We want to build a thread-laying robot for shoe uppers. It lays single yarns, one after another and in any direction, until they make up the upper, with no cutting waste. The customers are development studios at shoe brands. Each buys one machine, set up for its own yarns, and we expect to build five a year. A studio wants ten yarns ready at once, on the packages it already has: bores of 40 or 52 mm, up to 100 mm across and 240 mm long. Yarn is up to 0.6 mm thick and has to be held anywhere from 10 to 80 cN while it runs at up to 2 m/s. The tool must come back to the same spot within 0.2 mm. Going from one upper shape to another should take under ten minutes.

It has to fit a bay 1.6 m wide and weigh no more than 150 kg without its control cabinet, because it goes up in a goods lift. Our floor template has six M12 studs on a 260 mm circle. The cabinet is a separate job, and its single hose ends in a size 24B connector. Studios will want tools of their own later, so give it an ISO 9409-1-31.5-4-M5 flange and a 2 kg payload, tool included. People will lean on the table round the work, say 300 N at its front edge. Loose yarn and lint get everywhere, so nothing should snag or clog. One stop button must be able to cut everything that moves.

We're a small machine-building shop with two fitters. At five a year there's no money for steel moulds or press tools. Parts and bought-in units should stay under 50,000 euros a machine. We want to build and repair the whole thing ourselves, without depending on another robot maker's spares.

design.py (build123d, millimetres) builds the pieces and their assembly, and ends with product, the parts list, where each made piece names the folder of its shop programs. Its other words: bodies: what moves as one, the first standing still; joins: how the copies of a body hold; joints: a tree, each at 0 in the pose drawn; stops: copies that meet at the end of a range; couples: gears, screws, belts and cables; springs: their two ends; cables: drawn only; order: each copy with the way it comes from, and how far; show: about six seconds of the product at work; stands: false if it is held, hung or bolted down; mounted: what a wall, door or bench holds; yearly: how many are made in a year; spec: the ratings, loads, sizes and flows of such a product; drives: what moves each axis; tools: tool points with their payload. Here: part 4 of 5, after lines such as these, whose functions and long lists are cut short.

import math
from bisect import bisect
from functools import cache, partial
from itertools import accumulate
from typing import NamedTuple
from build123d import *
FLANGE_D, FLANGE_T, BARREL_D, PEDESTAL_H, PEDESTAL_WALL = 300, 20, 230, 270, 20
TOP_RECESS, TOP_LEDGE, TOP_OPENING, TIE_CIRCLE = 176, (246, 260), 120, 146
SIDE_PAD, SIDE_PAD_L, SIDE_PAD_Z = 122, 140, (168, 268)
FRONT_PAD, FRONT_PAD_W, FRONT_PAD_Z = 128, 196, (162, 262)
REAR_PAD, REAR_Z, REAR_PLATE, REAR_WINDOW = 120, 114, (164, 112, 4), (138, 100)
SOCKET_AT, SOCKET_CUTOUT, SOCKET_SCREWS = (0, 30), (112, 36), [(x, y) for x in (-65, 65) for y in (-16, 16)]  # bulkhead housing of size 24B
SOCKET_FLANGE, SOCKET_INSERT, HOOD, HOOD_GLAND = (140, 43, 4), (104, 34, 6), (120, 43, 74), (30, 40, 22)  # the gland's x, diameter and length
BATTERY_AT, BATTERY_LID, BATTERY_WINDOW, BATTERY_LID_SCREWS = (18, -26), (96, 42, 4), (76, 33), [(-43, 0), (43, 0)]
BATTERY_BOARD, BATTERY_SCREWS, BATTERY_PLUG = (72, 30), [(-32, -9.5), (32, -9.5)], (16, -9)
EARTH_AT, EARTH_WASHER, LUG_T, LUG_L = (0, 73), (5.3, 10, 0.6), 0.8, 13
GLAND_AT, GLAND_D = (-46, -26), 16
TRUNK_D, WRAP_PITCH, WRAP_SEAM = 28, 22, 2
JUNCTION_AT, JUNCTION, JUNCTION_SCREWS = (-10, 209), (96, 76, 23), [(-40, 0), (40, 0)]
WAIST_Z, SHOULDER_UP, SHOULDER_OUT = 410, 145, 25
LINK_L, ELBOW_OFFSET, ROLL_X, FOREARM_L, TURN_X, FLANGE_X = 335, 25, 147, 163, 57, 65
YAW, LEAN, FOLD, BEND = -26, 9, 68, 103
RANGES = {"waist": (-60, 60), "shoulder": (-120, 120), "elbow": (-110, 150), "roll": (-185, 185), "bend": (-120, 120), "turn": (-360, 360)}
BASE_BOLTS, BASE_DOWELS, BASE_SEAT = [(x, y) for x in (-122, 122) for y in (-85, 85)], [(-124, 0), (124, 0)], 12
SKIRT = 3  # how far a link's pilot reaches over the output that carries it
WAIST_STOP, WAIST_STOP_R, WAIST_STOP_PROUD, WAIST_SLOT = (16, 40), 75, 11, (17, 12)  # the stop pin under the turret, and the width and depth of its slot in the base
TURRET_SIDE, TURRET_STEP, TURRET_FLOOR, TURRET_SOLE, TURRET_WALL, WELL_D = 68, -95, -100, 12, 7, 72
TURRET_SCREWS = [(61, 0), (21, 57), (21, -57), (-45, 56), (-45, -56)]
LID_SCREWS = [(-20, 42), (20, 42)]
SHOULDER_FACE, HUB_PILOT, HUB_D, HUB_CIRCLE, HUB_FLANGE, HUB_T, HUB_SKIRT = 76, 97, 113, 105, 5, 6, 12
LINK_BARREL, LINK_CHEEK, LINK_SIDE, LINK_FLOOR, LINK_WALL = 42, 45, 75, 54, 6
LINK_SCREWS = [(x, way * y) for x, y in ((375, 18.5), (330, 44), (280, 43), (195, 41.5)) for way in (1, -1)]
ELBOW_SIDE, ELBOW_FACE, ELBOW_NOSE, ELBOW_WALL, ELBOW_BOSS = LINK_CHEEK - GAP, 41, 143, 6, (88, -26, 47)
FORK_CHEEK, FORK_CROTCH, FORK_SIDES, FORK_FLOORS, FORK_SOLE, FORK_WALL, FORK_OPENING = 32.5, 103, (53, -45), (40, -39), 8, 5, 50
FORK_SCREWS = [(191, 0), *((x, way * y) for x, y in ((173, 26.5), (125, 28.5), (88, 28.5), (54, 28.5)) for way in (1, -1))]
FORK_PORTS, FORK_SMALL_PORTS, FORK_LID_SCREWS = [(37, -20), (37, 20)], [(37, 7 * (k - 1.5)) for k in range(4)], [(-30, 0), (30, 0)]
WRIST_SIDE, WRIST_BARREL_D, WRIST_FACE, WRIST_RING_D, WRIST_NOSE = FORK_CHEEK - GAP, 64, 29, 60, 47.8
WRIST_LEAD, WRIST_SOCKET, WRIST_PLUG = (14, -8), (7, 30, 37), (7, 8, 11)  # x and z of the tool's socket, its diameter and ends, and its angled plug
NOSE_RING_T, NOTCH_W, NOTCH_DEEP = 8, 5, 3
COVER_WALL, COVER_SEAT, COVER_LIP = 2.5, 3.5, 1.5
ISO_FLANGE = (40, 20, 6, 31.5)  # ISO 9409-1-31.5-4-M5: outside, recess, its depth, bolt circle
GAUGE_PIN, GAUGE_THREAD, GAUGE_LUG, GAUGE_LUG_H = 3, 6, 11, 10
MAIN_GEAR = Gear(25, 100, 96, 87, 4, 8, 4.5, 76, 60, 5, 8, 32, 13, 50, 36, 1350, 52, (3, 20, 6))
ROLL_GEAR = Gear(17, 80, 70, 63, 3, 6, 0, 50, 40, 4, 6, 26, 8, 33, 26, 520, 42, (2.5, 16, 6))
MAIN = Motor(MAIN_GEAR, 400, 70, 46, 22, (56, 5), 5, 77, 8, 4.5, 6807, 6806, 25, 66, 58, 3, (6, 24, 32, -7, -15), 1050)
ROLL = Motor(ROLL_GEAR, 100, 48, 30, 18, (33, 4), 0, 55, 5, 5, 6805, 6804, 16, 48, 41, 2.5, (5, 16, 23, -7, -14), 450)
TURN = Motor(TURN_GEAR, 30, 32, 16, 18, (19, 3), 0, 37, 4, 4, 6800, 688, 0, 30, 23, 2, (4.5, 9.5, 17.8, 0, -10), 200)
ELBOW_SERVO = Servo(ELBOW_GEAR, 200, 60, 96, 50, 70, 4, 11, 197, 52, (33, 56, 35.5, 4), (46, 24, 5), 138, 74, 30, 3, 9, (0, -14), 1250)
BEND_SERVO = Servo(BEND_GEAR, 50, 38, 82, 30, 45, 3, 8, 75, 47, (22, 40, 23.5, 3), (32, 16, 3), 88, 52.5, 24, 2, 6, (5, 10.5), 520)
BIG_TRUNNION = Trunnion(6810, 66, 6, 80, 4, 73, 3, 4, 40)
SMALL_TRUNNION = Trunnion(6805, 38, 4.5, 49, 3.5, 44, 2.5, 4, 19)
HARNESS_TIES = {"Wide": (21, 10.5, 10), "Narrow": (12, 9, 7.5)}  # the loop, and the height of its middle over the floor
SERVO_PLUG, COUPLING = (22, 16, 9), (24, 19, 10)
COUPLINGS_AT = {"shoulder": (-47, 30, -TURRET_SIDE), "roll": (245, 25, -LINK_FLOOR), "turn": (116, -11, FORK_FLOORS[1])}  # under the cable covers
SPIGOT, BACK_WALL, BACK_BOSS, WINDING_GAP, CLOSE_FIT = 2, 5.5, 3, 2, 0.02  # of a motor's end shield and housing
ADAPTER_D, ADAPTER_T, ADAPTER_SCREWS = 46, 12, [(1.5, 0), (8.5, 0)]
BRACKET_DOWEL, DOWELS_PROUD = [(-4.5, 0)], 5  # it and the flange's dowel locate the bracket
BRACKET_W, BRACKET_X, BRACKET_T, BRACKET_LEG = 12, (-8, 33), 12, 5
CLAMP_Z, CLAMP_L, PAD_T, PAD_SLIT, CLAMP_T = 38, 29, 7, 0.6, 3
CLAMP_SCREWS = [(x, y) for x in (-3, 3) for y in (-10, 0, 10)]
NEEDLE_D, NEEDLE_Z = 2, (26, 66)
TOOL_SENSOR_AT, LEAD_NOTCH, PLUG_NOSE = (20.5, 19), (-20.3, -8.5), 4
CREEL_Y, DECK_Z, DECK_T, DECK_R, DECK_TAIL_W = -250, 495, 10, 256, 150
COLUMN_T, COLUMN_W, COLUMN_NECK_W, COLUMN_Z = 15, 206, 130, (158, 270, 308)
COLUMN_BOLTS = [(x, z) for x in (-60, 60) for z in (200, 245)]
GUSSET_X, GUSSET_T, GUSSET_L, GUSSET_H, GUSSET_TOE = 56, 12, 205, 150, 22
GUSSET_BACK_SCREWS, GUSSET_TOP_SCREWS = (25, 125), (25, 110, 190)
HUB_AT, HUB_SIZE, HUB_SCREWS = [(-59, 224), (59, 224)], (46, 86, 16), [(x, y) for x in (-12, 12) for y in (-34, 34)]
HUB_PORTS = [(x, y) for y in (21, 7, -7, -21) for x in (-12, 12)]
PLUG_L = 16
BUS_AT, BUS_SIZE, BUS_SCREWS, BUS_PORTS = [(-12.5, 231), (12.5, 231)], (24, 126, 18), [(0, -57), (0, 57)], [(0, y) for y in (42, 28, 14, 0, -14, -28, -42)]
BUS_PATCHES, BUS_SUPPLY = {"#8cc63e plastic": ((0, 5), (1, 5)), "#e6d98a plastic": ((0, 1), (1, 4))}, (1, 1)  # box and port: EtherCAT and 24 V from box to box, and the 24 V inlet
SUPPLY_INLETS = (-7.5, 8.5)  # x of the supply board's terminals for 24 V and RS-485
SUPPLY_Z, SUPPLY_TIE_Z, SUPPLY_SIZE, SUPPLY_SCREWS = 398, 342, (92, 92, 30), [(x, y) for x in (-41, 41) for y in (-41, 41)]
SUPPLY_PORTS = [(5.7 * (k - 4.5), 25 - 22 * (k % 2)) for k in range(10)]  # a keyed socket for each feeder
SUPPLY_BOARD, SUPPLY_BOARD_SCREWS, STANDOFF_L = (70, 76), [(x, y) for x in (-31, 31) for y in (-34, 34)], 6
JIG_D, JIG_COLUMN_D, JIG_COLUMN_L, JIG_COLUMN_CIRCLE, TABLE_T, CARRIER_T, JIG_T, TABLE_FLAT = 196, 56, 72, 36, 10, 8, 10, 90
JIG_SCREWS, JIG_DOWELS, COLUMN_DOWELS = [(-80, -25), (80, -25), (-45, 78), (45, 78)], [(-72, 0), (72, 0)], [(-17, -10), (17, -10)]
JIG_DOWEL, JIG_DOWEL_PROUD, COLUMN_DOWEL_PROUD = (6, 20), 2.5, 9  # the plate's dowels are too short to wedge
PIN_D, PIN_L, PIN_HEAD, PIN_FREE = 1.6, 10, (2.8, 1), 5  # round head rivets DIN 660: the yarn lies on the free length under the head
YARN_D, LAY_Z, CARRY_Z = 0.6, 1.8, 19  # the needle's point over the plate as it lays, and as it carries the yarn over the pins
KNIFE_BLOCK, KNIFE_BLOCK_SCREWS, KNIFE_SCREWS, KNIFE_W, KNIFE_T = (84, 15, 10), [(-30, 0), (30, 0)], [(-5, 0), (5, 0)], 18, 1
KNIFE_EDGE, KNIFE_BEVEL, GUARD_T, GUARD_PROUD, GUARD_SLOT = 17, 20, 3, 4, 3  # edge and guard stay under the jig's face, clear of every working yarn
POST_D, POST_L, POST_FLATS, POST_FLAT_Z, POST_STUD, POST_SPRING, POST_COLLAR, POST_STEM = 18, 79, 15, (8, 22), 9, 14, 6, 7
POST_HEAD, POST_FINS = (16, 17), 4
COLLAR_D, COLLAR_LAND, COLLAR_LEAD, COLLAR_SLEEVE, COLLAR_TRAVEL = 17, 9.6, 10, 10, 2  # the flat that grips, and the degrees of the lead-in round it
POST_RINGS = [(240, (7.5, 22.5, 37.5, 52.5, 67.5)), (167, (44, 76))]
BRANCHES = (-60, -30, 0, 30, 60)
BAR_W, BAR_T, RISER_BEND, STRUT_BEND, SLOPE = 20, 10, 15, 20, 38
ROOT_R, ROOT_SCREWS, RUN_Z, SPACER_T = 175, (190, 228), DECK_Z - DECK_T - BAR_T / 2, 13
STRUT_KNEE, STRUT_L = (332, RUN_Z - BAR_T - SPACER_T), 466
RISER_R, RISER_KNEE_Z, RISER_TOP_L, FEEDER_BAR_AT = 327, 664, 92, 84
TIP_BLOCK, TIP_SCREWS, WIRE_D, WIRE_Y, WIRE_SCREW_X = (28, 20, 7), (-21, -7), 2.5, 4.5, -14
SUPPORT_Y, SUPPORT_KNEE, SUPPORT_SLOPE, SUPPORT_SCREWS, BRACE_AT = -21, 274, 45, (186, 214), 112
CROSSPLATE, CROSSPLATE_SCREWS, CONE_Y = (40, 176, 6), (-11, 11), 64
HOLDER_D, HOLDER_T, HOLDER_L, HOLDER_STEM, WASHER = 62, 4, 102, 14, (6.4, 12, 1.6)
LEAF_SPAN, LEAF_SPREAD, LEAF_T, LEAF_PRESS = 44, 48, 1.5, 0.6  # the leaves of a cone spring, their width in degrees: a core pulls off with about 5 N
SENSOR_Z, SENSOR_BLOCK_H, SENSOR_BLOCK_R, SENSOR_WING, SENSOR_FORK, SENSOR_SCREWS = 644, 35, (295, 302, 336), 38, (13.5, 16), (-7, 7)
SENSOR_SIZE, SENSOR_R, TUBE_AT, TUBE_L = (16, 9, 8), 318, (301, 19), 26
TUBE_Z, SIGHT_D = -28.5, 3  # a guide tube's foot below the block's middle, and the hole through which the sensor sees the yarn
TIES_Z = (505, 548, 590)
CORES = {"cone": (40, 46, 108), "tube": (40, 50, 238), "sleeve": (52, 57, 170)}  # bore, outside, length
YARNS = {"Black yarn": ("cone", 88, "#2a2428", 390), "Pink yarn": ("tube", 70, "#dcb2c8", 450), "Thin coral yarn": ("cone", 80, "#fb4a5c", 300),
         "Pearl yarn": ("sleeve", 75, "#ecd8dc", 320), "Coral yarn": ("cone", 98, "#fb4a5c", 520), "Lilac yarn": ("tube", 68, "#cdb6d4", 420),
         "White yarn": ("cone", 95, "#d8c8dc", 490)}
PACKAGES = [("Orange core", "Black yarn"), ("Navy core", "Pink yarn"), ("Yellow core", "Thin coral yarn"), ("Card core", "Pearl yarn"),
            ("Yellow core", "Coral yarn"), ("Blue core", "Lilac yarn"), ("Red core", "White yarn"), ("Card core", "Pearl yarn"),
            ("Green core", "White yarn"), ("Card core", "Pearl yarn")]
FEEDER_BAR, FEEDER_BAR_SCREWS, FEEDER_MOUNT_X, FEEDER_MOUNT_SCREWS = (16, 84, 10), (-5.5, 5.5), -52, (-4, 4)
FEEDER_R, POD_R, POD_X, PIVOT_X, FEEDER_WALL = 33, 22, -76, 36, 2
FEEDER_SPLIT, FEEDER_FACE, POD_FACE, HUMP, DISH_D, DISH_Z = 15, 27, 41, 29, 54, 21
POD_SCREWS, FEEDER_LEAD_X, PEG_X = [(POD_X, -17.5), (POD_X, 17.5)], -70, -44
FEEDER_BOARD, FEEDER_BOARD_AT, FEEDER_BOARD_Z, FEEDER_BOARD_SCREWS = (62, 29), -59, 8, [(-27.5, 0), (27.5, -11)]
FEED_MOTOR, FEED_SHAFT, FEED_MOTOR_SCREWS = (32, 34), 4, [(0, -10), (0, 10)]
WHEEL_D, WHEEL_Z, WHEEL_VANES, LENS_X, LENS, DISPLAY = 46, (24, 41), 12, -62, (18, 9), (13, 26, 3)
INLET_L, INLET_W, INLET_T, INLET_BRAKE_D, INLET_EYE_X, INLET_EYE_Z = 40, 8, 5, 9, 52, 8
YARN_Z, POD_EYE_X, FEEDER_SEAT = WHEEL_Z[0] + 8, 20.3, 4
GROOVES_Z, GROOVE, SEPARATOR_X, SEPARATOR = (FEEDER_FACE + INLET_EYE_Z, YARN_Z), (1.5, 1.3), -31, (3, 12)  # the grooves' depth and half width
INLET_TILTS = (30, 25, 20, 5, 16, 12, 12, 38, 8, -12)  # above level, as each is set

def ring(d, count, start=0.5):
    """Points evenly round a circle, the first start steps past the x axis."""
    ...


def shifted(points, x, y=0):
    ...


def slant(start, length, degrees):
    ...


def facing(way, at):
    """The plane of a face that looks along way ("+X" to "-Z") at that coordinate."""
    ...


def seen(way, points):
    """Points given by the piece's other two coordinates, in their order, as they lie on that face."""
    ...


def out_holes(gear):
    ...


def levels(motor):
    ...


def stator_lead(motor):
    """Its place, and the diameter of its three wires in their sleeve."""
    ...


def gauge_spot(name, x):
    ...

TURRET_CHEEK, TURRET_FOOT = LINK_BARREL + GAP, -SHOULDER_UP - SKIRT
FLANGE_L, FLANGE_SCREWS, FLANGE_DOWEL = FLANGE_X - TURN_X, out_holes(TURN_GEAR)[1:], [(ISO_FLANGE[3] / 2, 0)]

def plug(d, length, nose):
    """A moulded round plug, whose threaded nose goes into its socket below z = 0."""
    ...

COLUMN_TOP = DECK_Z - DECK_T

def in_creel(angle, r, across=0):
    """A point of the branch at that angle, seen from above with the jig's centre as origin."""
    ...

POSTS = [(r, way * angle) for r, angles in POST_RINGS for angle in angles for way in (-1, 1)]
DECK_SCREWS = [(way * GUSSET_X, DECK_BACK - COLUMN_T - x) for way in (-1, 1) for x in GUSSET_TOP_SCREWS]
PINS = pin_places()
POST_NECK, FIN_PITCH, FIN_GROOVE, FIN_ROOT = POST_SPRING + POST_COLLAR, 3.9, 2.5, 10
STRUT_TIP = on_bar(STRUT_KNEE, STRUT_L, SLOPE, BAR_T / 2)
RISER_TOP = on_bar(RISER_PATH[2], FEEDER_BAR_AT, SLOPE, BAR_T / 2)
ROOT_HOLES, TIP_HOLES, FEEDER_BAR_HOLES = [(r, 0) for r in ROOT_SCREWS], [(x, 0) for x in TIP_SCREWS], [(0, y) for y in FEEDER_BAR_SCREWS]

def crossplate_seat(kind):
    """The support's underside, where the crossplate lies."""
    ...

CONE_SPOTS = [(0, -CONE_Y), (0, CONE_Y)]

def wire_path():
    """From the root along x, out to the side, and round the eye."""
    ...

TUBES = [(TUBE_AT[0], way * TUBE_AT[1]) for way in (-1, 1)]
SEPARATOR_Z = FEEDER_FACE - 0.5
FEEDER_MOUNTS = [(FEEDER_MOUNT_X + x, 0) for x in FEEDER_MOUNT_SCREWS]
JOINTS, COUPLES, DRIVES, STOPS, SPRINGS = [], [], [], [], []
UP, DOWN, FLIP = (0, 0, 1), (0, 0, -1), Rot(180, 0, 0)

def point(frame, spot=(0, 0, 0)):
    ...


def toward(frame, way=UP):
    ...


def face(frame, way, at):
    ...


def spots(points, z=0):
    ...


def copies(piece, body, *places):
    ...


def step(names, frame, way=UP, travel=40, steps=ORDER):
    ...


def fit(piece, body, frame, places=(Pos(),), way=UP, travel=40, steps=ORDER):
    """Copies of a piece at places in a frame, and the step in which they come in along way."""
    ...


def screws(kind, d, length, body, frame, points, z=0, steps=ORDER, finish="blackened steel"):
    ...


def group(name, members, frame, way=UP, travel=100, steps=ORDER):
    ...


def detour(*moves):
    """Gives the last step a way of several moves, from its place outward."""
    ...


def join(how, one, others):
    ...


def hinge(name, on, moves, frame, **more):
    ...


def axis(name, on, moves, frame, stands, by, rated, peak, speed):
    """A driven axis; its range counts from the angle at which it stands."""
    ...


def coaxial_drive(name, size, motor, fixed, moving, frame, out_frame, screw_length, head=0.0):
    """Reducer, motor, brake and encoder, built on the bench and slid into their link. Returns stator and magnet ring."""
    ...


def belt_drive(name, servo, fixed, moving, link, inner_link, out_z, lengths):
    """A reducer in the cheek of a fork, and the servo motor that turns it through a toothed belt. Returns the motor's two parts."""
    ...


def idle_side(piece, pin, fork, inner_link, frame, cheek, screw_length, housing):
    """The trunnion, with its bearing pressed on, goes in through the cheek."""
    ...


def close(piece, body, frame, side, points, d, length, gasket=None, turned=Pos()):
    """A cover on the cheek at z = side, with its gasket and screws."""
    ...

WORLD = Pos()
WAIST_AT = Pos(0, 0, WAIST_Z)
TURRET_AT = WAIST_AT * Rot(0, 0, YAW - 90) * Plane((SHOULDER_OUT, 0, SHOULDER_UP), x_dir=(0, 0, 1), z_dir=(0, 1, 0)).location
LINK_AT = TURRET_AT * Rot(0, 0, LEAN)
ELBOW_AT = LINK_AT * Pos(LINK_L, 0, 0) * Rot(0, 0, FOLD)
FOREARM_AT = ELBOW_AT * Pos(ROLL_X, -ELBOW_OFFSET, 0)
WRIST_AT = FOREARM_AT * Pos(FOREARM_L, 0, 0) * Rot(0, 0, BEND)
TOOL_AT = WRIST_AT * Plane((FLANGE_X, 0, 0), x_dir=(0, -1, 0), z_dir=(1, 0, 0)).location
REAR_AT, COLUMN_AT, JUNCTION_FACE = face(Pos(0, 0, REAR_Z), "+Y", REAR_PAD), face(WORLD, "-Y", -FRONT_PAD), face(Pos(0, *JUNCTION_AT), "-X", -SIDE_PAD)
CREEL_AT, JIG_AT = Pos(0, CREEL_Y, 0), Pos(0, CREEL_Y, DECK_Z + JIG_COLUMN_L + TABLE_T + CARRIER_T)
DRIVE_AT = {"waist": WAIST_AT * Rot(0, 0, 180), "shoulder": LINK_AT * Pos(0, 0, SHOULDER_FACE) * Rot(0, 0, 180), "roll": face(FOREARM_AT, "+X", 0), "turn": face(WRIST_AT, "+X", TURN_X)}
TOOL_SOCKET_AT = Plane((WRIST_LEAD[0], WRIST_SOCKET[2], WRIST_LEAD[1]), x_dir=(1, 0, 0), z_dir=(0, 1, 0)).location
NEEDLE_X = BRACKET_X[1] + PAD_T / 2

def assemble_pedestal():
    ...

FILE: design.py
def assemble_arm():
    seat = Pos(0, 0, PEDESTAL_H)
    join("press", "Pedestal-1", fit("Dowel 8x20", "frame", seat, spots(BASE_DOWELS, -10)))
    fit("Base", "frame", seat)
    screws("Cap", 10, 30, "frame", seat, BASE_BOLTS, BASE_SEAT, finish="zinc steel")

    waist_out = face(TURRET_AT, "+X", -SHOULDER_UP) * Pos(-SHOULDER_OUT, 0, 0)
    by = coaxial_drive("waist", "Main", MAIN, "frame", "turret", DRIVE_AT["waist"], waist_out, 30)
    axis("waist", "frame", "turret", WAIST_AT, YAW, by, 67, 110, 270)
    fit("Waist cable tube", "turret", waist_out, travel=110)
    bench = []
    turret, = fit("Turret", "turret", TURRET_AT, steps=bench)
    stop, = fit("Waist stop", "turret", waist_out, [Pos(WAIST_STOP_R, 0, -SKIRT - WAIST_STOP_PROUD)], DOWN, steps=bench)
    join("press", turret, [stop])
    group("turret with its stop pin", bench, waist_out, travel=40)
    STOPS.extend({"joint": "waist", "at": end - YAW, "between": [stop, "Base-1"]} for end in RANGES["waist"])
    screws("Sunk", MAIN_GEAR.out_screw, 20, "turret", waist_out, out_holes(MAIN_GEAR), TURRET_SOLE)
    floor = waist_out * Pos(0, 0, SHOULDER_UP + TURRET_FLOOR) * Rot(0, 0, -90)
    fit("Waist lid", "turret", floor, travel=190)
    screws("Button", 3, 8, "turret", floor, LID_SCREWS, COVER_WALL)

    fit("Link arm", "link", LINK_AT, way=(1, 0, 0), travel=150)
    hub = TURRET_AT * Pos(0, 0, SHOULDER_FACE)
    by = coaxial_drive("shoulder", "Main", MAIN, "link", "turret", DRIVE_AT["shoulder"], hub, 30)
    axis("shoulder", "turret", "link", TURRET_AT, LEAN, by, 67, 110, 202)
    fit("Shoulder hub", "turret", hub)
    screws("Cap", MAIN_GEAR.out_screw, 16, "turret", hub, out_holes(MAIN_GEAR), HUB_T)
    screws("Cap", 4, 16, "turret", TURRET_AT, ring(HUB_CIRCLE, 8), TURRET_SIDE + HUB_FLANGE)
    idle_side("Big trunnion", BIG_TRUNNION, "turret", "link", TURRET_AT, TURRET_CHEEK, 10, "Link arm-1")

    fit("Elbow housing", "elbow", ELBOW_AT, way=(0, -1, 0), travel=130)
    by = belt_drive("elbow", ELBOW_SERVO, "link", "elbow", LINK_AT, ELBOW_AT, ELBOW_FACE, (25, 16, 10))
    axis("elbow", "link", "elbow", ELBOW_AT, FOLD, by, 31, 57, 270)
    idle_side("Big trunnion", BIG_TRUNNION, "link", "elbow", LINK_AT * Pos(LINK_L, 0, 0), LINK_CHEEK, 10, "Elbow housing-1")

    roll = DRIVE_AT["roll"]
    by = coaxial_drive("roll", "Roll", ROLL, "elbow", "forearm", roll, roll, 30)
    axis("roll", "elbow", "forearm", roll, 0, by, 7.8, 23, 324)
    fit("Roll cable tube", "forearm", roll, travel=100)
    fit("Forearm", "forearm", FOREARM_AT, way=(1, 0, 0))
    screws("Sunk", ROLL_GEAR.out_screw, 16, "forearm", roll, out_holes(ROLL_GEAR), FORK_SOLE)
    fit("Fork lid", "forearm", roll, [Pos(0, 0, FORK_CROTCH)], travel=110)
    screws("Cap", 2.5, 8, "forearm", roll, FORK_LID_SCREWS, FORK_CROTCH + 2)

    fit("Wrist", "wrist", WRIST_AT, way=(0, -1, 0), travel=90)
    by = belt_drive("bend", BEND_SERVO, "forearm", "wrist", FOREARM_AT, WRIST_AT, WRIST_FACE, (16, 12, 8))
    axis("bend", "forearm", "wrist", WRIST_AT, BEND, by, 4.5, 10, 324)
    idle_side("Small trunnion", SMALL_TRUNNION, "forearm", "wrist", FOREARM_AT * Pos(FOREARM_L, 0, 0), FORK_CHEEK, 8, "Wrist-1")

    join("glue", "Wrist-1", fit("Wrist socket", "wrist", WRIST_AT * TOOL_SOCKET_AT, travel=10))
    fit("Wrist plug", "wrist", WRIST_AT * TOOL_SOCKET_AT, travel=6)

    flange = TOOL_AT * Pos(0, 0, -FLANGE_L)
    by = coaxial_drive("turn", "Turn", TURN, "wrist", "tool", DRIVE_AT["turn"], flange, 25, NOSE_RING_T - NOTCH_DEEP)
    axis("turn", "wrist", "tool", flange, 0, by, 3.5, 8, 324)
    fit("Tool flange", "tool", flange)
    screws("Cap", 3, 12, "tool", flange, FLANGE_SCREWS, FLANGE_L - 3.5)

    for size, body, link, frame in (("Wide", "turret", "Turret-1", TURRET_AT * Pos(-51, -7.8, -TURRET_SIDE) * Rot(0, 0, 5)), ("Narrow", "link", "Link arm-1", LINK_AT * Pos(260, 0, -LINK_FLOOR))):
        join("glue", link, fit(f"{size} harness tie", body, frame * FLIP))
    for name, body, link, frame in (("shoulder", "turret", "Turret-1", TURRET_AT), ("roll", "link", "Link arm-1", LINK_AT), ("turn", "forearm", "Forearm-1", FOREARM_AT)):
        join("glue", link, fit("Lead coupling", body, frame * Pos(*COUPLINGS_AT[name]) * FLIP))
    close("Turret drive cover", "turret", TURRET_AT, TURRET_SIDE, TURRET_SCREWS, 3, 10)
    close("Turret cable cover", "turret", TURRET_AT, -TURRET_SIDE, TURRET_SCREWS, 3, 10)
    close("Link cover", "link", LINK_AT, LINK_SIDE, LINK_SCREWS, 3, 10, "Link gasket")
    close("Link cover", "link", LINK_AT, -LINK_SIDE, LINK_SCREWS, 3, 10, "Link gasket", FLIP)
    close("Forearm belt cover", "forearm", FOREARM_AT, FORK_SIDES[0], FORK_SCREWS, 2.5, 8, "Forearm gasket")
    close("Forearm cable cover", "forearm", FOREARM_AT, FORK_SIDES[1], FORK_SCREWS, 2.5, 8, "Forearm gasket")
    fit("Port cap", "forearm", FOREARM_AT, spots(FORK_PORTS, FORK_SIDES[0]))
    screws("Button", 3, 6, "forearm", FOREARM_AT, FORK_SMALL_PORTS, FORK_SIDES[0], finish="stainless steel")
    for name, body, frame, x, cheek in (("elbow", "link", LINK_AT, LINK_L, LINK_CHEEK), ("bend", "forearm", FOREARM_AT, FOREARM_L, FORK_CHEEK)):
        fit("Mastering cartridge", body, frame, spots([gauge_spot(name, x)], cheek + GAUGE_LUG_H))


def assemble_tool():
    bench = []
    adapter, = fit("Tool adapter", "tool", TOOL_AT, steps=bench)
    for size, length, at in (("5x24", 24, FLANGE_DOWEL), ("3x12", 12, BRACKET_DOWEL)):
        join("press", adapter, fit(f"Dowel {size}", "tool", TOOL_AT, spots(at, ADAPTER_T + DOWELS_PROUD - length), steps=bench))
    group("tool adapter", bench, TOOL_AT)
    screws("Cap", 5, 12, "tool", TOOL_AT, ring(ISO_FLANGE[3], 4), ADAPTER_T - 6)
    fit("Tool bracket", "tool", TOOL_AT)
    screws("Cap", 3, 20, "tool", TOOL_AT, ADAPTER_SCREWS, ADAPTER_T + BRACKET_T)
    front = face(TOOL_AT * Pos(0, 0, CLAMP_Z), "+X", BRACKET_X[1])
    join("clamp", *fit("Needle pad", "tool", front), fit("Needle", "tool", TOOL_AT, [Pos(NEEDLE_X, 0, NEEDLE_Z[0])]))
    fit("Needle clamp", "tool", front, [Pos(0, 0, PAD_T)])
    screws("Cap", 2, 25, "tool", front, CLAMP_SCREWS, PAD_T + CLAMP_T)  # their ends stand out behind the bracket
    side = face(TOOL_AT, "-Y", -BRACKET_W / 2) * Pos(*TOOL_SENSOR_AT)
    fit("Tool sensor", "tool", side)
    screws("Cap", 2, 10, "tool", side, [(0, 0)], 5)
    fit("Tool plug", "tool", face(side * Pos(0, 10, 2.5), "-X", -16))


def assemble_stand():
    bench, front = [], COLUMN_AT * Pos(0, 0, COLUMN_T)
    fit("Column", "frame", COLUMN_AT, steps=bench)
    fit("Gusset", "frame", WORLD, [Plane((way * GUSSET_X + GUSSET_T / 2, -FRONT_PAD - COLUMN_T, COLUMN_TOP), x_dir=(0, -1, 0), z_dir=(-1, 0, 0)).location for way in (-1, 1)], (0, -1, 0), steps=bench)
    screws("Sunk", 6, 25, "frame", COLUMN_AT * FLIP, seen("-Z", [(way * GUSSET_X, COLUMN_TOP - down) for way in (-1, 1) for down in GUSSET_BACK_SCREWS]), steps=bench)
    group("column", bench, COLUMN_AT)
    screws("Sunk", 10, 35, "frame", front, COLUMN_BOLTS)
    for piece, places, size, holes in (("Sensor hub", HUB_AT, HUB_SIZE, HUB_SCREWS), ("Fieldbus box", BUS_AT, BUS_SIZE, BUS_SCREWS)):
        fit(piece, "frame", front, spots(places))
        screws("Button", 3, size[2] + 4, "frame", front, [hole for at in places for hole in shifted(holes, *at)], size[2] - 2, finish="zinc steel")
    ports = {(k, n): port for k, at in enumerate(BUS_AT) for n, port in enumerate(shifted(BUS_PORTS, *at))}
    orange, black = [port for patch in BUS_PATCHES.values() for port in patch] + [BUS_SUPPLY], [port for port in ports if port[1] in (0, len(BUS_PORTS) - 1)]
    for piece, used in (("Bus plug", orange), ("Black plug", black), ("Bus cap", [port for port in ports if port not in orange + black])):
        fit(piece, "frame", front, spots([ports[port] for port in used], BUS_SIZE[2] + 3))
    fit("Black plug", "frame", front, spots([(side * (HUB_AT[1][0] + x), HUB_AT[1][1] + y) for side in (-1, 1) for x, y in HUB_PORTS[:5] + HUB_PORTS[6:7]], HUB_SIZE[2] + 3))
    join("glue", "Column-1", fit("Narrow harness tie", "frame", front, [Pos(0, SUPPLY_TIE_Z, 0) * Rot(0, 0, 90)]))
    supply = front * Pos(0, SUPPLY_Z, 0)
    fit("Board spacer", "frame", supply, spots(SUPPLY_BOARD_SCREWS))
    fit("Supply board", "frame", supply, [Pos(0, 0, STANDOFF_L)])
    screws("Cap", 3, 12, "frame", supply, SUPPLY_BOARD_SCREWS, STANDOFF_L + 1.6)
    fit("Supply cover", "frame", supply)
    screws("Cap", 3, 10, "frame", supply, SUPPLY_SCREWS, 4)


def assemble_jig():
    bench, foot, pin = [], CREEL_AT * Pos(0, 0, DECK_Z), "Dowel {}x{}".format(*JIG_DOWEL)
    column, = fit("Jig column", "frame", foot, steps=bench)
    for z, way in ((-COLUMN_DOWEL_PROUD, DOWN), (JIG_COLUMN_L + COLUMN_DOWEL_PROUD - JIG_DOWEL[1], UP)):
        join("press", column, fit(pin, "frame", foot, spots(COLUMN_DOWELS, z), way, steps=bench))
    group("jig column", bench, foot, travel=40)
    screws("Cap", 6, 20, "frame", CREEL_AT * FLIP, seen("-Z", ring(JIG_COLUMN_CIRCLE, 3, 0.25)), -COLUMN_TOP)
    table = JIG_AT * Pos(0, 0, -CARRIER_T - TABLE_T)
    fit("Jig table", "frame", table)
    detour((0, 0, 60), (500, 0, 0))
    screws("Sunk", 6, 20, "frame", table, ring(JIG_COLUMN_CIRCLE, 3, 0.25), TABLE_T)
    join("press", "Jig table-1", fit(pin, "frame", JIG_AT, spots(JIG_DOWELS, JIG_DOWEL_PROUD - JIG_DOWEL[1])))
    edge = face(table * Pos(0, 0, TABLE_T / 2), "-Y", -TABLE_FLAT)
    fit("Knife block", "frame", edge)
    screws("Button", 4, 16, "frame", edge, KNIFE_BLOCK_SCREWS, KNIFE_BLOCK[2])
    fit("Knife guard", "frame", edge, [Pos(0, 0, KNIFE_BLOCK[2])])
    fit("Yarn knife", "frame", edge, [Pos(0, 0, KNIFE_BLOCK[2] + GUARD_T)])
    screws("Cap", 3, 10, "frame", edge, KNIFE_SCREWS, KNIFE_BLOCK[2] + GUARD_T + KNIFE_T)
    fit("Jig carrier", "frame", table, [Pos(0, 0, TABLE_T)])
    detour((0, 0, 60), (500, 0, 0))
    bench = []
    join("glue", *fit("Jig plate", "frame", JIG_AT, steps=bench), fit("Jig pin", "frame", JIG_AT, spots(PINS, JIG_T + PIN_FREE), travel=12, steps=bench))
    group("jig plate", bench, JIG_AT)
    detour((0, 0, 60), (500, 0, 0))
    screws("Sunk", 4, 25, "frame", JIG_AT, JIG_SCREWS, JIG_T, finish="zinc steel")
    detour((0, 0, 60), (500, 0, 0))


def assemble_posts(steps):
    places = [CREEL_AT * Pos(*in_creel(angle, r), DECK_Z) * Rot(0, 0, 2.4 * angle + r) for r, angle in POSTS]  # screwed tight, their flats face any way
    bodies, lifted = [f"post collar {k + 1}" for k in range(len(places))], lambda z: [place * Pos(0, 0, z) for place in places]
    posts, springs = (step(copies(piece, "frame", *lifted(z)), WORLD, travel=35, steps=steps) for piece, z in (("Post", 0), ("Post spring", POST_L)))
    collars = step([copies("Post collar", body, place)[0] for body, place in zip(bodies, lifted(POST_L + POST_SPRING))], WORLD, travel=35, steps=steps)
    heads = step(copies("Post head", "frame", *lifted(POST_L)), WORLD, travel=35, steps=steps)
    for body, top, post, spring, collar, head in zip(bodies, lifted(POST_L), posts, springs, collars, heads):
        JOINTS.append({"name": body, "type": "slide", "on": "frame", "moves": body, "at": point(top), "axis": list(UP), "range": [-COLLAR_TRAVEL, 0]})
        STOPS.extend({"joint": body, "at": at, "between": [collar, other]} for at, other in ((0, head), (-COLLAR_TRAVEL, post)))
        SPRINGS.append({"copy": spring, "from": ["frame", point(top)], "to": [body, point(top, (0, 0, POST_SPRING))]})


def branch_at(angle):
    return CREEL_AT * Rot(0, 0, angle - 90)


def support_kind(angle):
    """Neighbouring pairs of packages stand at two heights."""
    return "Long" if abs(angle) == 30 else "Short"


def cone_at(angle, way):
    return branch_at(angle) * Pos(0, SUPPORT_Y, 0) * crossplate_seat(support_kind(angle)).location * Pos(0, way * CONE_Y, 0)


def wire_at(angle, way):
    return branch_at(angle) * STRUT_TIP.location * Pos(4 - TIP_BLOCK[0], way * WIRE_Y, TIP_BLOCK[2] / 2) * Rot(90 - 90 * way, 0, 0)


def feeder_at(angle, way):
    return branch_at(angle) * RISER_TOP.location * Pos(-FEEDER_MOUNT_X, way * FEEDER_BAR[1] / 2, FEEDER_BAR[2] / 2) * Rot(-90 * way, 0, 0)


def inlet_at(k):
    angle, way = LINES[k]
    return feeder_at(angle, way) * Pos(PIVOT_X, 0, FEEDER_FACE) * Rot(0, 0, way * (SLOPE - INLET_TILTS[k]))


def sensor_at(angle, way):
    return face(branch_at(angle) * Pos(SENSOR_R, 0, SENSOR_Z), "+Y" if way > 0 else "-Y", way * SENSOR_FORK[1])


LINES = [(angle, way) for angle in BRANCHES for way in (-1, 1)]


def assemble_feeder(k, steps):
    frame, wheel, bench = feeder_at(*LINES[k]), f"feed wheel {k + 1}", []
    fit("Feeder back", "frame", frame, steps=steps)
    screws("Cap", 3, 10, "frame", frame, FEEDER_MOUNTS, FEEDER_SEAT, steps)
    fit("Feeder board", "frame", frame, [Pos(FEEDER_BOARD_AT, 0, FEEDER_BOARD_Z)], steps=steps)
    screws("Tapping", 2.2, 6.5, "frame", frame, shifted(FEEDER_BOARD_SCREWS, FEEDER_BOARD_AT), FEEDER_BOARD_Z + 1.6, steps, "zinc steel")
    front, = fit("Feeder front", "frame", frame, steps=bench)
    motor = frame * Pos(0, 0, DISH_Z - 2.5)
    by = step(copies("Feed motor", "frame", motor) + copies("Feed rotor", wheel, motor), frame, DOWN, steps=bench)
    screws("Cap", 2.5, 6, "frame", frame, FEED_MOTOR_SCREWS, DISH_Z, bench)
    join("glue", by[1], fit("Feed wheel", wheel, frame, steps=bench))
    join("glue", front, fit("Tension sensor", "frame", frame, [Pos(PEG_X, 0, FEEDER_FACE - FEEDER_WALL)], DOWN, steps=bench))
    join("glue", front, fit("Separator peg", "frame", frame, [Pos(SEPARATOR_X, 0, SEPARATOR_Z)], travel=8, steps=bench))
    join("glue", front, fit("Feeder lens", "frame", frame * Pos(LENS_X, 0, FEEDER_SPLIT), [Rot(0, 0, turn) * Pos(0, POD_R, 0) for turn in (0, 180)], DOWN, steps=bench))
    group(f"feeder front {k + 1}", bench, frame, travel=60, steps=steps)
    bench = []
    pod, = fit("Feeder pod", "frame", frame, [Pos(POD_X, 0, 0)], steps=bench)
    join("glue", pod, fit("Feeder display", "frame", frame, [Pos(POD_X, 0, POD_FACE - DISPLAY[2])], steps=bench))
    for way, x in (("+X", POD_EYE_X), ("-X", -POD_EYE_X)):
        join("glue", pod, fit("Eyelet", "frame", face(frame * Pos(POD_X, 0, YARN_Z), way, x), travel=8, steps=bench))
    group(f"pod {k + 1}", bench, frame, steps=steps)
    screws("Tapping", 2.2, 25, "frame", frame, POD_SCREWS, FEEDER_FACE + 4, steps, "zinc steel")
    inlet, bench = inlet_at(k), []
    arm, = fit("Inlet arm", "frame", inlet, steps=bench)
    brake, knob = step(copies("Inlet brake", "frame", inlet * Pos(INLET_L, 0, 0)) + copies("Brake knob", "frame", inlet * Pos(INLET_L, 0, 0)), inlet, DOWN, steps=bench)
    join("glue", arm, [brake])
    join("press", brake, [knob])
    join("glue", arm, fit("Eyelet", "frame", face(inlet * Pos(0, 0, INLET_EYE_Z), "+X", INLET_EYE_X), steps=bench))
    group(f"inlet {k + 1}", bench, frame, steps=steps)
    screws("Tapping", 2.2, 25, "frame", inlet, [(0, 0)], 3, steps, "zinc steel")
    hinge(wheel, "frame", wheel, frame * Pos(0, 0, DISH_Z))
    DRIVES.append({"joint": wheel, "by": by, "rated": 0.04, "peak": 0.12, "speed": 18000, "brake": False})


def assemble_riser(angle, steps):
    frame, bench = branch_at(angle), []
    riser, = fit("Feeder riser", "frame", frame, steps=steps)
    block, = fit("Sensor block", "frame", frame, [Pos(0, 0, SENSOR_Z)], (-1, 0, 0), 20, steps)
    screws("Button", 4, 20, "frame", face(frame, "+X", RISER_R + BAR_T / 2), [(0, SENSOR_Z + z) for z in SENSOR_SCREWS], steps=steps)
    join("glue", block, fit("Guide tube", "frame", frame, spots(TUBES, SENSOR_Z + TUBE_Z), DOWN, 30, steps))
    join("glue", block, fit("Eyelet", "frame", frame, spots(TUBES, SENSOR_Z + SENSOR_BLOCK_H / 2), travel=6, steps=steps))
    for way in (-1, 1):
        side = sensor_at(angle, way)
        fit("Yarn sensor", "frame", side, travel=12, steps=steps)
        screws("Cap", 2.5, 14, "frame", side, [(0, 0)], SENSOR_SIZE[2], steps, "zinc steel")
        fit("Sensor plug", "frame", face(side * Pos(0, 0, SENSOR_SIZE[2] / 2), "+X", SENSOR_SIZE[0] + 4), travel=10, steps=steps)
    top = frame * RISER_TOP.location
    fit("Feeder bar", "frame", top, steps=bench)
    for way in (-1, 1):
        assemble_feeder(LINES.index((angle, way)), bench)
    group(f"feeders at {angle}", bench, top, travel=80, steps=steps)
    screws("Cap", 3, 20, "frame", top * FLIP, FEEDER_BAR_HOLES, BAR_T, steps)
    steps.append({"put": copies("Cable tie", "frame", *(frame * Pos(RISER_R, 0, z) for z in TIES_Z)), "in_place": "tied"})
    join("tie", riser, steps[-1]["put"])


def assemble_strut(angle, steps):
    tip = branch_at(angle) * STRUT_TIP.location
    fit("Guide strut", "frame", branch_at(angle), steps=steps)
    fit("Tip block", "frame", tip, steps=steps)
    screws("Sunk", 4, 16, "frame", tip * FLIP, TIP_HOLES, BAR_T, steps)
    step(copies("Wire guide", "frame", wire_at(angle, -1), wire_at(angle, 1)), tip, (1, 0, 0), steps=steps)
    for way in ("+Y", "-Y"):
        screws("Set", 3, 4, "frame", tip * facing(way, 0).location, seen(way, [(WIRE_SCREW_X, TIP_BLOCK[2] / 2)]), WIRE_Y + WIRE_D / 2 + 4, steps)


def assemble_support(angle, steps):
    seat = cone_at(angle, 0)
    fit(f"{support_kind(angle)} cone support", "frame", branch_at(angle), [Pos(0, SUPPORT_Y, 0)], steps=steps)
    fit("Crossplate", "frame", seat, [Pos(0, 0, -CROSSPLATE[2])], DOWN, steps=steps)
    screws("Cap", 5, 16, "frame", seat * FLIP, [(x, 0) for x in CROSSPLATE_SCREWS], CROSSPLATE[2], steps)
    for way in (-1, 1):
        wide = YARNS[PACKAGES[LINES.index((angle, way))][1]][0] == "sleeve"
        for piece in ("holder", "spring"):
            fit(f"{'Wide cone' if wide else 'Cone'} {piece}", "frame", cone_at(angle, way), travel=LEAF_SPAN + 5, steps=steps)
    fit("Washer M6", "frame", seat, spots(CONE_SPOTS, HOLDER_L), steps=steps)
    screws("Cap", 6, 110, "frame", seat, CONE_SPOTS, HOLDER_L + WASHER[2], steps, "zinc steel")


def assemble_creel():
    """Built on the deck, then slid onto the gussets."""
    steps = []
    fit("Deck", "frame", CREEL_AT, [Pos(0, 0, COLUMN_TOP)], steps=steps)
    for angle in BRANCHES:
        frame, riser, strut, support = branch_at(angle), [], [], []
        assemble_riser(angle, riser)
        group(f"riser at {angle}", riser, frame, (1, 0, 0), 140, steps)
        fit("Root spacer", "frame", frame, [Pos(0, 0, STRUT_KNEE[1] + BAR_T / 2)], DOWN, steps=steps)
        assemble_strut(angle, strut)
        group(f"strut at {angle}", strut, frame, DOWN, steps=steps)
        screws("Button", 6, 40, "frame", frame, ROOT_HOLES, DECK_Z, steps)
        assemble_support(angle, support)
        group(f"support at {angle}", support, frame, (1, 0, -1), steps=steps)
        screws("Button", 6, 20, "frame", frame, [(r, SUPPORT_Y) for r in SUPPORT_SCREWS], DECK_Z, steps)
    assemble_posts(steps)
    group("creel", steps, CREEL_AT, (0, -1, 0), 300)
    screws("Button", 6, 20, "frame", CREEL_AT, DECK_SCREWS, DECK_Z)


def load_yarn():
    for k, (core, wound) in enumerate(PACKAGES):
        frame, bench = cone_at(*LINES[k]) * Pos(0, 0, HOLDER_T), []
        tube, = fit(core, "frame", frame, steps=bench)
        bench.append({"put": copies(wound, "frame", frame), "in_place": "wound"})
        join("linked", bench[-1]["put"][0], [tube])
        group(f"package {k + 1}", bench, frame, travel=HOLDER_L + 10)
        wide = [YARNS[name][0] == "sleeve" for _, name in PACKAGES[:k + 1]]
        join("clamp", f"{'Wide cone' if wide[-1] else 'Cone'} spring-{wide.count(wide[-1])}", [tube])


assemble_pedestal()
assemble_arm()
assemble_tool()
assemble_stand()
assemble_creel()
assemble_jig()
load_yarn()


# ======== Cables and yarn


class Corner(NamedTuple):
    body: str
    spot: Vector
    radius: float
    across: Vector  # the y axis of its frame, along which a harness is spread


def corner(body, frame, x, y, z, radius=0):
    return Corner(body, Vector(point(frame, (x, y, z))), radius, Vector(toward(frame, (0, 1, 0))))


def lane(corners, layer, aside):
    """The corners of one cable of a flat harness, which lies so far off the harness' middle."""
    out, ways = [], [(b.spot - a.spot).normalized() for a, b in zip(corners, corners[1:])]
    for here, a, b in zip(corners, ways[:1] + ways, ways + ways[-1:]):
        side = (here.across - a * here.across.dot(a)).normalized()
        offset = side * aside + a.cross(side) * layer
        out.append(here._replace(spot=here.spot + offset - a * (offset.dot(b) / (1 + a.dot(b)))))
    return out


def drawn(d, through, finish):
    return {"d": d, "finish": finish, "through": [[body, [round(v, 2) for v in spot], [round(v, 4) for v in way]] for body, spot, way in through]}


def rounded(d, corners):
    """Straight from corner to corner, with a bend of that corner's radius at each."""
    ways = [(b.spot - a.spot).normalized() for a, b in zip(corners, corners[1:])]
    through = [(corners[0].body, corners[0].spot, ways[0])]
    for (body, spot, radius, _), a, b in zip(corners[1:], ways, ways[1:]):
        half = math.radians(a.get_angle(b)) / 2
        reach = max(radius, 3.4 * d) * math.tan(half)
        through += [(body, spot - a * reach, a), (body, spot + b * reach, b)] if reach > d / 3 else [(body, spot, (a + b).normalized())]
    return through + [(corners[-1].body, corners[-1].spot, ways[-1])]


def cable(d, corners, finish="black rubber"):
    return drawn(d, rounded(d, corners), finish)


MOTOR_LEADS = {"waist": 5, "shoulder": 5, "elbow": 4.5, "roll": 3.5, "bend": 3.5, "turn": 3.5}

SIGNAL_LEAD, TOOL_LEAD, FEEDER_RAIL, LAYER = 4, 2.5, 6.5, 2.2
LANES = {"elbow": -7.8, "tool": -4, "turn": -0.7, "bend": 3.5, "roll": 7.8}  # across the harness, in which each motor lead lies on its signal lead


def entry(x, y, deep=0):
    """On the back of the trunk connector's insert, or so far into the pedestal."""
    return corner("frame", REAR_AT, SOCKET_AT[0] + x, SOCKET_AT[1] + y, -SOCKET_INSERT[2] - deep)


def arm_cables():
    """The leads of a drive inside a casting are part of it, and end in a coupling under the nearest cable cover."""
    frames = {"turret": TURRET_AT, "link": LINK_AT, "elbow": ELBOW_AT, "forearm": FOREARM_AT, "wrist": WRIST_AT, "tool": TOOL_AT}
    turret, link, elbow, forearm, wrist, tool = (partial(corner, *pair) for pair in frames.items())
    waist, to_axis = partial(corner, "frame", DRIVE_AT["waist"]), REAR_PAD - SOCKET_INSERT[2]
    harness = [entry(0, 0), entry(0, 0, to_axis)._replace(radius=40), waist(0, 0, PEDESTAL_H - WAIST_Z), turret(-120, -SHOULDER_OUT, 0, 19), turret(-120, -14, -78, 19), turret(-8, -4, -78, 19),
               link(-8, -4, -28.5, 19), link(60, -4, -27), link(128, 0, -22, 30), link(169, 0, -61.5, 30), link(275, 0, -61.5), link(LINK_L - 3, -2, -68, 18),
               elbow(-2, -4, -3, 16), elbow(34, -ELBOW_OFFSET - 1, 0, 16), elbow(100, -ELBOW_OFFSET - 1, 0), forearm(0, -1, 0), forearm(26, -1, 0, 16)]

    def coupling(at, name, end, aside, far=0):
        x, y, z = COUPLINGS_AT[name]
        return at(x + end * (COUPLING[0] / 2 + far), y + aside, z - COUPLING[2] / 2)

    def plug(at, servo, aside, far=0):
        return at(servo.x + servo.plug[0] - SERVO_PLUG[0] / 2 - far, servo.plug[1] + aside, servo.z - servo.length - SERVO_PLUG[2] / 2 - 1)

    def outlet(name, body, motor, aside, far=0):
        return corner(body, DRIVE_AT[name], aside, -sum(motor.outlet[1:3]) / 2, levels(motor).brake + motor.outlet[4] - far)

    leads, slit, turn_out = [], lambda y: forearm(58.6, y, -46.5, 16), TURN_X + levels(TURN).brake
    for side in (1, -1):  # the motor leads, then the signal leads
        y, way = side * 2.3, {name: lane(harness, side * LAYER, aside) for name, aside in LANES.items()}
        runs = {"waist": [[entry(24 + y, 0), entry(24 + y, 0, to_axis - 28), outlet("waist", "frame", MAIN, -y, 60), outlet("waist", "frame", MAIN, -y)]],
                "shoulder": [[*lane(harness, 3 * LAYER, y)[:4], turret(-122, 14 + y, -73), coupling(turret, "shoulder", -1, y, 12), coupling(turret, "shoulder", -1, y)],
                             [coupling(turret, "shoulder", 1, y), coupling(turret, "shoulder", 1, y, 9), turret(4 + y, 7, -73), link(y, 6.5, -28), link(y, MAIN.outlet[1], -28)]],
                "elbow": [[*way["elbow"][:9], plug(link, ELBOW_SERVO, y, 26), plug(link, ELBOW_SERVO, y)]],
                "roll": [[*way["roll"][:10], coupling(link, "roll", -1, y, 14), coupling(link, "roll", -1, y)],
                         [coupling(link, "roll", 1, y), coupling(link, "roll", 1, y, 20), link(LINK_L + 3, 9 + y, -68), elbow(8 + y, y, -19.5), outlet("roll", "elbow", ROLL, y, 8), outlet("roll", "elbow", ROLL, y)]],
                "bend": [[*way["bend"], forearm(55.5, 8 + y, -41.5), plug(forearm, BEND_SERVO, y)]],
                "turn": [[*way["turn"], slit(y - 2.5), coupling(forearm, "turn", -1, y + 2, 12), coupling(forearm, "turn", -1, y + 2)],
                         [coupling(forearm, "turn", 1, y + 2), coupling(forearm, "turn", 1, y + 2, 8), forearm(FOREARM_L + 1, y, -47), wrist(-2, y, -17.4), wrist(turn_out, y, -17.4)]]}
        leads += [cable(MOTOR_LEADS[name] if side > 0 else SIGNAL_LEAD, run) for name in runs for run in runs[name]]
    (x, z), (_, back, mouth), plug_end = WRIST_LEAD, WRIST_SOCKET, TOOL_SENSOR_AT[0] - 26
    out = mouth + WRIST_PLUG[1] / 2
    leads += [cable(TOOL_LEAD, run) for run in (
        [*lane(harness, 0, LANES["tool"]), slit(-8.5), coupling(forearm, "turn", -1, -5, 12), coupling(forearm, "turn", -1, -5)],
        [coupling(forearm, "turn", 1, -5), coupling(forearm, "turn", 1, -5, 8), forearm(FOREARM_L - 2, 1, -48), wrist(3, 3, -20.5), wrist(9, 19, -16), wrist(x, back - 5, z), wrist(x, back, z)],
        [wrist(x + WRIST_PLUG[2], out, z), wrist(40, out, z), wrist(54, 42, 6), wrist(58, 30, 26), tool(*LEAD_NOTCH, -5), tool(*LEAD_NOTCH, 29), tool(plug_end, LEAD_NOTCH[1], 29)])]
    for name, body, motor in (("waist", "frame", MAIN), ("shoulder", "link", MAIN), ("roll", "elbow", ROLL), ("turn", "wrist", TURN)):  # from the windings through brake and encoder to the outlet
        (spot, d), z = stator_lead(motor), levels(motor)
        leads.append(cable(d, [corner(body, DRIVE_AT[name], *spot, level) for level in (z.wall + WINDING_GAP, z.end)]))
    battery = lambda z: corner("frame", REAR_AT, BATTERY_AT[0] + BATTERY_PLUG[0], BATTERY_AT[1] - BATTERY_PLUG[1], z)
    lug_end = lambda back: corner("frame", WORLD, EARTH_AT[0], EARTH_AT[1] - LUG_L - back, TOP_LEDGE[1] + EARTH_WASHER[2] + 2.3)
    return leads + [cable(2, [battery(REAR_PLATE[2] - STANDOFF_L - 1.6), battery(-60), entry(36, -7, 54), entry(36, -7)], "red plastic"),
                    cable(3, [entry(46, -6), entry(46, -6, 70), lug_end(16), lug_end(0)], "#9acd32 plastic")]


def hub_port(side, port):
    x, y = HUB_PORTS[port]
    return side * (HUB_AT[1][0] + x), -FRONT_PAD - COLUMN_T - HUB_SIZE[2] - 3 - PLUG_L, HUB_AT[1][1] + y


def trunk():
    """The hose from the cabinet, and the seam of its spiral wrap."""
    at, (x, _, gland) = partial(corner, "frame", WORLD), HOOD_GLAND
    hood, lying = lambda far: corner("frame", REAR_AT, SOCKET_AT[0] + x, SOCKET_AT[1], REAR_PLATE[2] + HOOD[2] + gland + far), (TRUNK_D + WRAP_SEAM) / 2
    through = rounded(TRUNK_D, [hood(0), hood(50), at(134, 358, lying), at(215, 500, lying, 200), at(420, 625, lying, 400), at(820, 580, lying, 500), at(1030, 705, lying)])
    middle = Wire([Edge.make_spline([a, b], [u, v]) for (_, a, u), (_, b, v) in zip(through, through[1:])])
    count, seam = round(4 * middle.length / WRAP_PITCH), []
    for k in range(count + 1):
        ahead = middle % (k / count)
        out = ahead.cross(Vector(UP)).normalized().rotate(Axis((0, 0, 0), ahead), 90 * k)
        seam.append(("frame", middle @ (k / count) + out * (TRUNK_D / 2), (ahead.cross(out) * (math.pi * TRUNK_D) + ahead * WRAP_PITCH).normalized()))
    return [drawn(TRUNK_D, through, "black plastic"), drawn(WRAP_SEAM, seam, "#48444a plastic")]


def stand_cables():
    at, rear, front = partial(corner, "frame", WORLD), partial(corner, "frame", REAR_AT), -FRONT_PAD - COLUMN_T
    top = lambda k, port: (BUS_AT[k][0], front - BUS_SIZE[2] - 3 - PLUG_L, BUS_AT[k][1] + BUS_PORTS[port][1])
    out = lambda spot, far: at(spot[0], front - far, spot[2])
    leads = []
    for k, (d, finish, (u, v), bulge) in enumerate(((FEEDER_RAIL, "black rubber", (0, -3.5), 138), (4, "yellow plastic", (-2.3, 3.5), 131), (4, "black rubber", (2.3, 3.5), 125))):  # feeder rail, EtherCAT, 24 V
        x, y = GLAND_AT[0] + u, GLAND_AT[1] + v
        leads.append(cable(d, [entry(-40 + 8 * k, 4), entry(-40 + 8 * k, 4, 30), rear(x, y, -36), rear(x, y, 32), at(-118, 140, 104 + 5 * k, 30), at(-bulge - 2, 20 - 6 * k, 85 + 14 * k, 30),
                               at(-SIDE_PAD - 14 + 4 * k, -8 * k, JUNCTION_AT[1] - JUNCTION[1] / 2)], finish))
    for (finish, (a, b)), far in zip(BUS_PATCHES.items(), (56, 64)):
        leads.append(cable(3, [at(*top(*a)), out(top(*a), far), out(top(*b), far), at(*top(*b))], finish))
    junction = lambda z, y=JUNCTION_AT[0] - JUNCTION[0] / 2: at(-SIDE_PAD - 12, y, z)
    for k, (end, far) in enumerate(((top(0, 0), 56), (top(*BUS_SUPPLY), 70))):  # EtherCAT and 24 V, from the junction box
        leads.append(cable(4, [junction(217 + 8 * k), junction(227 + 8 * k, front - far), at(-70, front - far, 280 + 6 * k), out(end, far), at(*end)]))
    for k, side in enumerate((-1, 1)):
        end = hub_port(side, 6)
        leads.append(cable(3, [at(*top(k, 6)), out(top(k, 6), 50), out(end, 50), at(*end)]))
    rise = lambda x, inlet: [at(x, front - HARNESS_TIES["Narrow"][2], SUPPLY_TIE_Z - 12), at(x, front - HARNESS_TIES["Narrow"][2], SUPPLY_TIE_Z + 4), at(inlet, front - 11, SUPPLY_Z - SUPPLY_BOARD[1] / 2 + 1)]
    return leads + [cable(FEEDER_RAIL, [junction(237), junction(250, front - 28), at(-60, front - 28, 300), at(-2.2, front - 20, 303), *rise(-2.2, SUPPLY_INLETS[0])]),
                    cable(4, [at(*top(1, 0)), out(top(1, 0), 54), at(8, front - 54, 306), at(3.4, front - 16, 312), *rise(3.4, SUPPLY_INLETS[1])], "light grey plastic")]


def creel_cables(k):
    """A feeder's lead and its yarn sensor's, down the riser and in under the deck."""
    (angle, way), front = LINES[k], -FRONT_PAD - COLUMN_T
    at, branch = (lambda *spot: corner("frame", WORLD, *spot)), (lambda *spot: corner("frame", branch_at(angle), *spot))
    top, outer, side = (lambda *spot: corner("frame", branch_at(angle) * RISER_TOP.location, *spot)), RISER_R + BAR_T / 2, math.copysign(1, k - 4.5)
    x, along = SUPPLY_PORTS[k][0], FEEDER_LEAD_X - FEEDER_MOUNT_X
    feeder = [corner("frame", feeder_at(angle, way), FEEDER_LEAD_X, 0, FEEDER_BOARD_Z), top(along, way * 24, FEEDER_BAR[2] / 2), top(along - 18, way * 16, -20), branch(outer + 6, way * 2.4, RISER_KNEE_Z - 4),
              branch(outer + 5.5, way * 2.4, 622), branch(outer + 2.5, way * 2.4, 600), branch(outer + 2.5, way * 2.4, RUN_Z - 7.5, 22.5), branch(280, way * 2.4, RUN_Z - 7.5), branch(248, 17 + way * 2.4, RUN_Z - 7.5),
              branch(160, 17 + way * 2.4, RUN_Z - 7.5), at(x, CREEL_Y - 122 - 22 * math.cos(math.radians(1.5 * angle)), RUN_Z - 7.5), at(x, front - 17, RUN_Z - 7.5),
              at(x, front - 17, SUPPLY_Z + SUPPLY_PORTS[k][1] + 14), at(x, front - STANDOFF_L - 3.5, SUPPLY_Z + SUPPLY_PORTS[k][1])]
    rank = int(abs(k - 4.5))
    x, end = side * (29 + 3.4 * rank), hub_port(side, rank)
    beside = (side * (SUPPLY_SIZE[0] / 2 + 2), front - 3 - 3.4 * rank)  # between the supply's cover and the gusset
    plug_end, y = SENSOR_R + SENSOR_SIZE[0] + 4 + PLUG_L, way * (SENSOR_FORK[1] + SENSOR_SIZE[2] / 2)
    sensor = [branch(plug_end, y, SENSOR_Z), branch(plug_end + 16, y, SENSOR_Z), branch(outer + 6.4, way * 1.7, 603), branch(outer + 6.4, way * 1.7, RUN_Z - 12, 26), branch(280, way * 1.7, RUN_Z - 12),
              branch(248, 17 + way * 1.7, RUN_Z - 12), branch(160, 17 + way * 1.7, RUN_Z - 12), at(x, CREEL_Y - 118 - 22 * math.cos(math.radians(1.5 * angle)), RUN_Z - 14), at(*beside, RUN_Z - 14),
              at(*beside, 325), at(end[0], front - 48, 285), at(end[0], front - 48, end[2]), at(*end)]
    return [cable(4, feeder), cable(3, sensor)]


def feeder_leads(k):
    """The motor's phases and Hall sensors, tension sensor and display to the feeder's board."""
    at, board_top = partial(corner, "frame", feeder_at(*LINES[k])), FEEDER_BOARD_Z + 1.6
    return [cable(2.5, [at(-FEED_MOTOR[0] / 2, -2.7, 15), at(-27, -2.7, 15), at(-33, -2.7, board_top)]), cable(2, [at(-FEED_MOTOR[0] / 2, 3, 14), at(-39, 4, 16), at(-46, 10, board_top)]),
            cable(1.5, [at(PEG_X, 0, FEEDER_FACE - FEEDER_WALL - 4), at(PEG_X, 0, board_top)]), cable(1.5, [at(POD_X, 4, POD_FACE - DISPLAY[2]), at(POD_X, 4, board_top)])]


def yarn_path(k):
    """From the package through wire guide, eyelet and brake, round the wheel in its first groove, over the separator peg and on in its second,
    past the tension peg, through the pod and the sensor block to its post."""
    angle, way = LINES[k]
    kind, _, colour, _ = YARNS[PACKAGES[k][1]]
    at, branch, eye = partial(corner, "frame"), branch_at(angle), wire_path()[-3].arc_center
    inlet, feeder = (lambda x, y: at(inlet_at(k), x, way * y, INLET_EYE_Z)), (lambda x, y, z=YARN_Z, r=0: at(feeder_at(angle, way), x, way * y, z, r))

    def wrap(x, r, first, last, count, z):
        turn = (last - first) / count
        return [feeder(*slant((x, 0), r / math.cos(math.radians(turn / 2)), first + turn * (i + 0.5)), z, r - 0.1) for i in range(count)]

    brake, r, peg = slant((PIVOT_X, 0), INLET_L, SLOPE - INLET_TILTS[k]), WHEEL_D / 2 - 1, SEPARATOR[0] / 2 + YARN_D
    first, off = math.degrees(math.atan2(brake[1], brake[0]) - math.acos(r / math.hypot(*brake))), math.degrees(math.acos((peg - r) / SEPARATOR_X))
    turns = [*wrap(0, r, first, off - 180, 2, GROOVES_Z[0]), *wrap(SEPARATOR_X, peg, off - 180, -off - 180, 2, sum(GROOVES_Z) / 2), *wrap(0, r, -off - 180, -122 - 360, 4, GROOVES_Z[1])]
    post = in_creel(angle + way * 7.5, POST_RINGS[0][0] + POST_HEAD[0] / 2)
    return cable(YARN_D, [at(cone_at(angle, way), -CORES[kind][1] / 2 - 5, 0, HOLDER_T + CORES[kind][2] - 8), at(wire_at(angle, way), eye.X + 1, eye.Y, 0), inlet(INLET_EYE_X + 6, 0),
                          inlet(INLET_EYE_X - 5, 0), inlet(INLET_L - 0.5, 2.1), *turns, feeder(PEG_X, 2.1), feeder(POD_X + POD_EYE_X + 3, 0), feeder(POD_X - POD_EYE_X - 3.5, 0),
                          *(at(branch, TUBE_AT[0], way * TUBE_AT[1], SENSOR_Z + z) for z in (SENSOR_BLOCK_H / 2 + 4, TUBE_Z - 3)), at(CREEL_AT, *post, DECK_Z + POST_L + POST_NECK - YARN_D / 2)], f"{colour} plastic")


def bisector(before, here, after):
    """Of the angle that a yarn makes at a pin: the way into it, and its half in radians."""
    a, b = (before - here).normalized(), (after - here).normalized()
    return (a + b).normalized(), math.radians(a.get_angle(b)) / 2


def laid_threads():
    """The upper so far: two yarns, each from pin to pin in a star."""
    threads, r = [], 3.5 * YARN_D
    for z, span, colour in ((0.4, 24, "#fb4a5c"), (1.1, 29, "#ecd8dc")):
        pins = [Vector(PINS[k * span % len(PINS)]) for k in range(20)]
        turns = []
        for before, pin, after in zip(pins, pins[1:], pins[2:]):
            inward, half = bisector(before, pin, after)
            quarter = (math.pi / 2 - half) / 2 * math.copysign(1, (pin - before).cross(after - pin).Z)
            turns += [pin + inward * (r - (PIN_D + YARN_D) / 2) - inward.rotate(Axis.Z, math.degrees(way * quarter)) * (r / math.cos(quarter)) for way in (-1, 1)]
        ends = [pin + (other - pin).normalized() * (PIN_D / 2) for pin, other in ((pins[0], pins[1]), (pins[-1], pins[-2]))]
        threads.append(cable(YARN_D, [corner("frame", JIG_AT, spot.X, spot.Y, JIG_T + z) for spot in (ends[0], *turns, ends[1])], f"{colour} plastic"))
    return threads


def needle_at(x, y, z, turn=0, roll=0):
    """The joints' moves that bring the needle's point, upright, to a place: x and y from the jig's centre, z from the floor."""
    y, forearm = y + CREEL_Y, math.hypot(ROLL_X + FOREARM_L, ELBOW_OFFSET)
    out, up = math.hypot(x, y) - NEEDLE_X - SHOULDER_OUT, z + FLANGE_X + NEEDLE_Z[1] - WAIST_Z - SHOULDER_UP
    far = math.hypot(out, up)
    corner_angle = lambda a, b, opposite: math.degrees(math.acos((a * a + b * b - opposite * opposite) / (2 * a * b)))
    lean = math.degrees(math.atan2(out, up)) - corner_angle(LINK_L, far, forearm)
    fold = 180 - corner_angle(LINK_L, forearm, far) + math.degrees(math.atan2(ELBOW_OFFSET, ROLL_X + FOREARM_L))
    angles = {"waist": math.degrees(math.atan2(x, -y)) - YAW, "shoulder": lean - LEAN, "elbow": fold - FOLD, "roll": roll, "bend": 180 - lean - fold - BEND, "turn": turn}
    return {name: round(angle, 2) for name, angle in angles.items()}
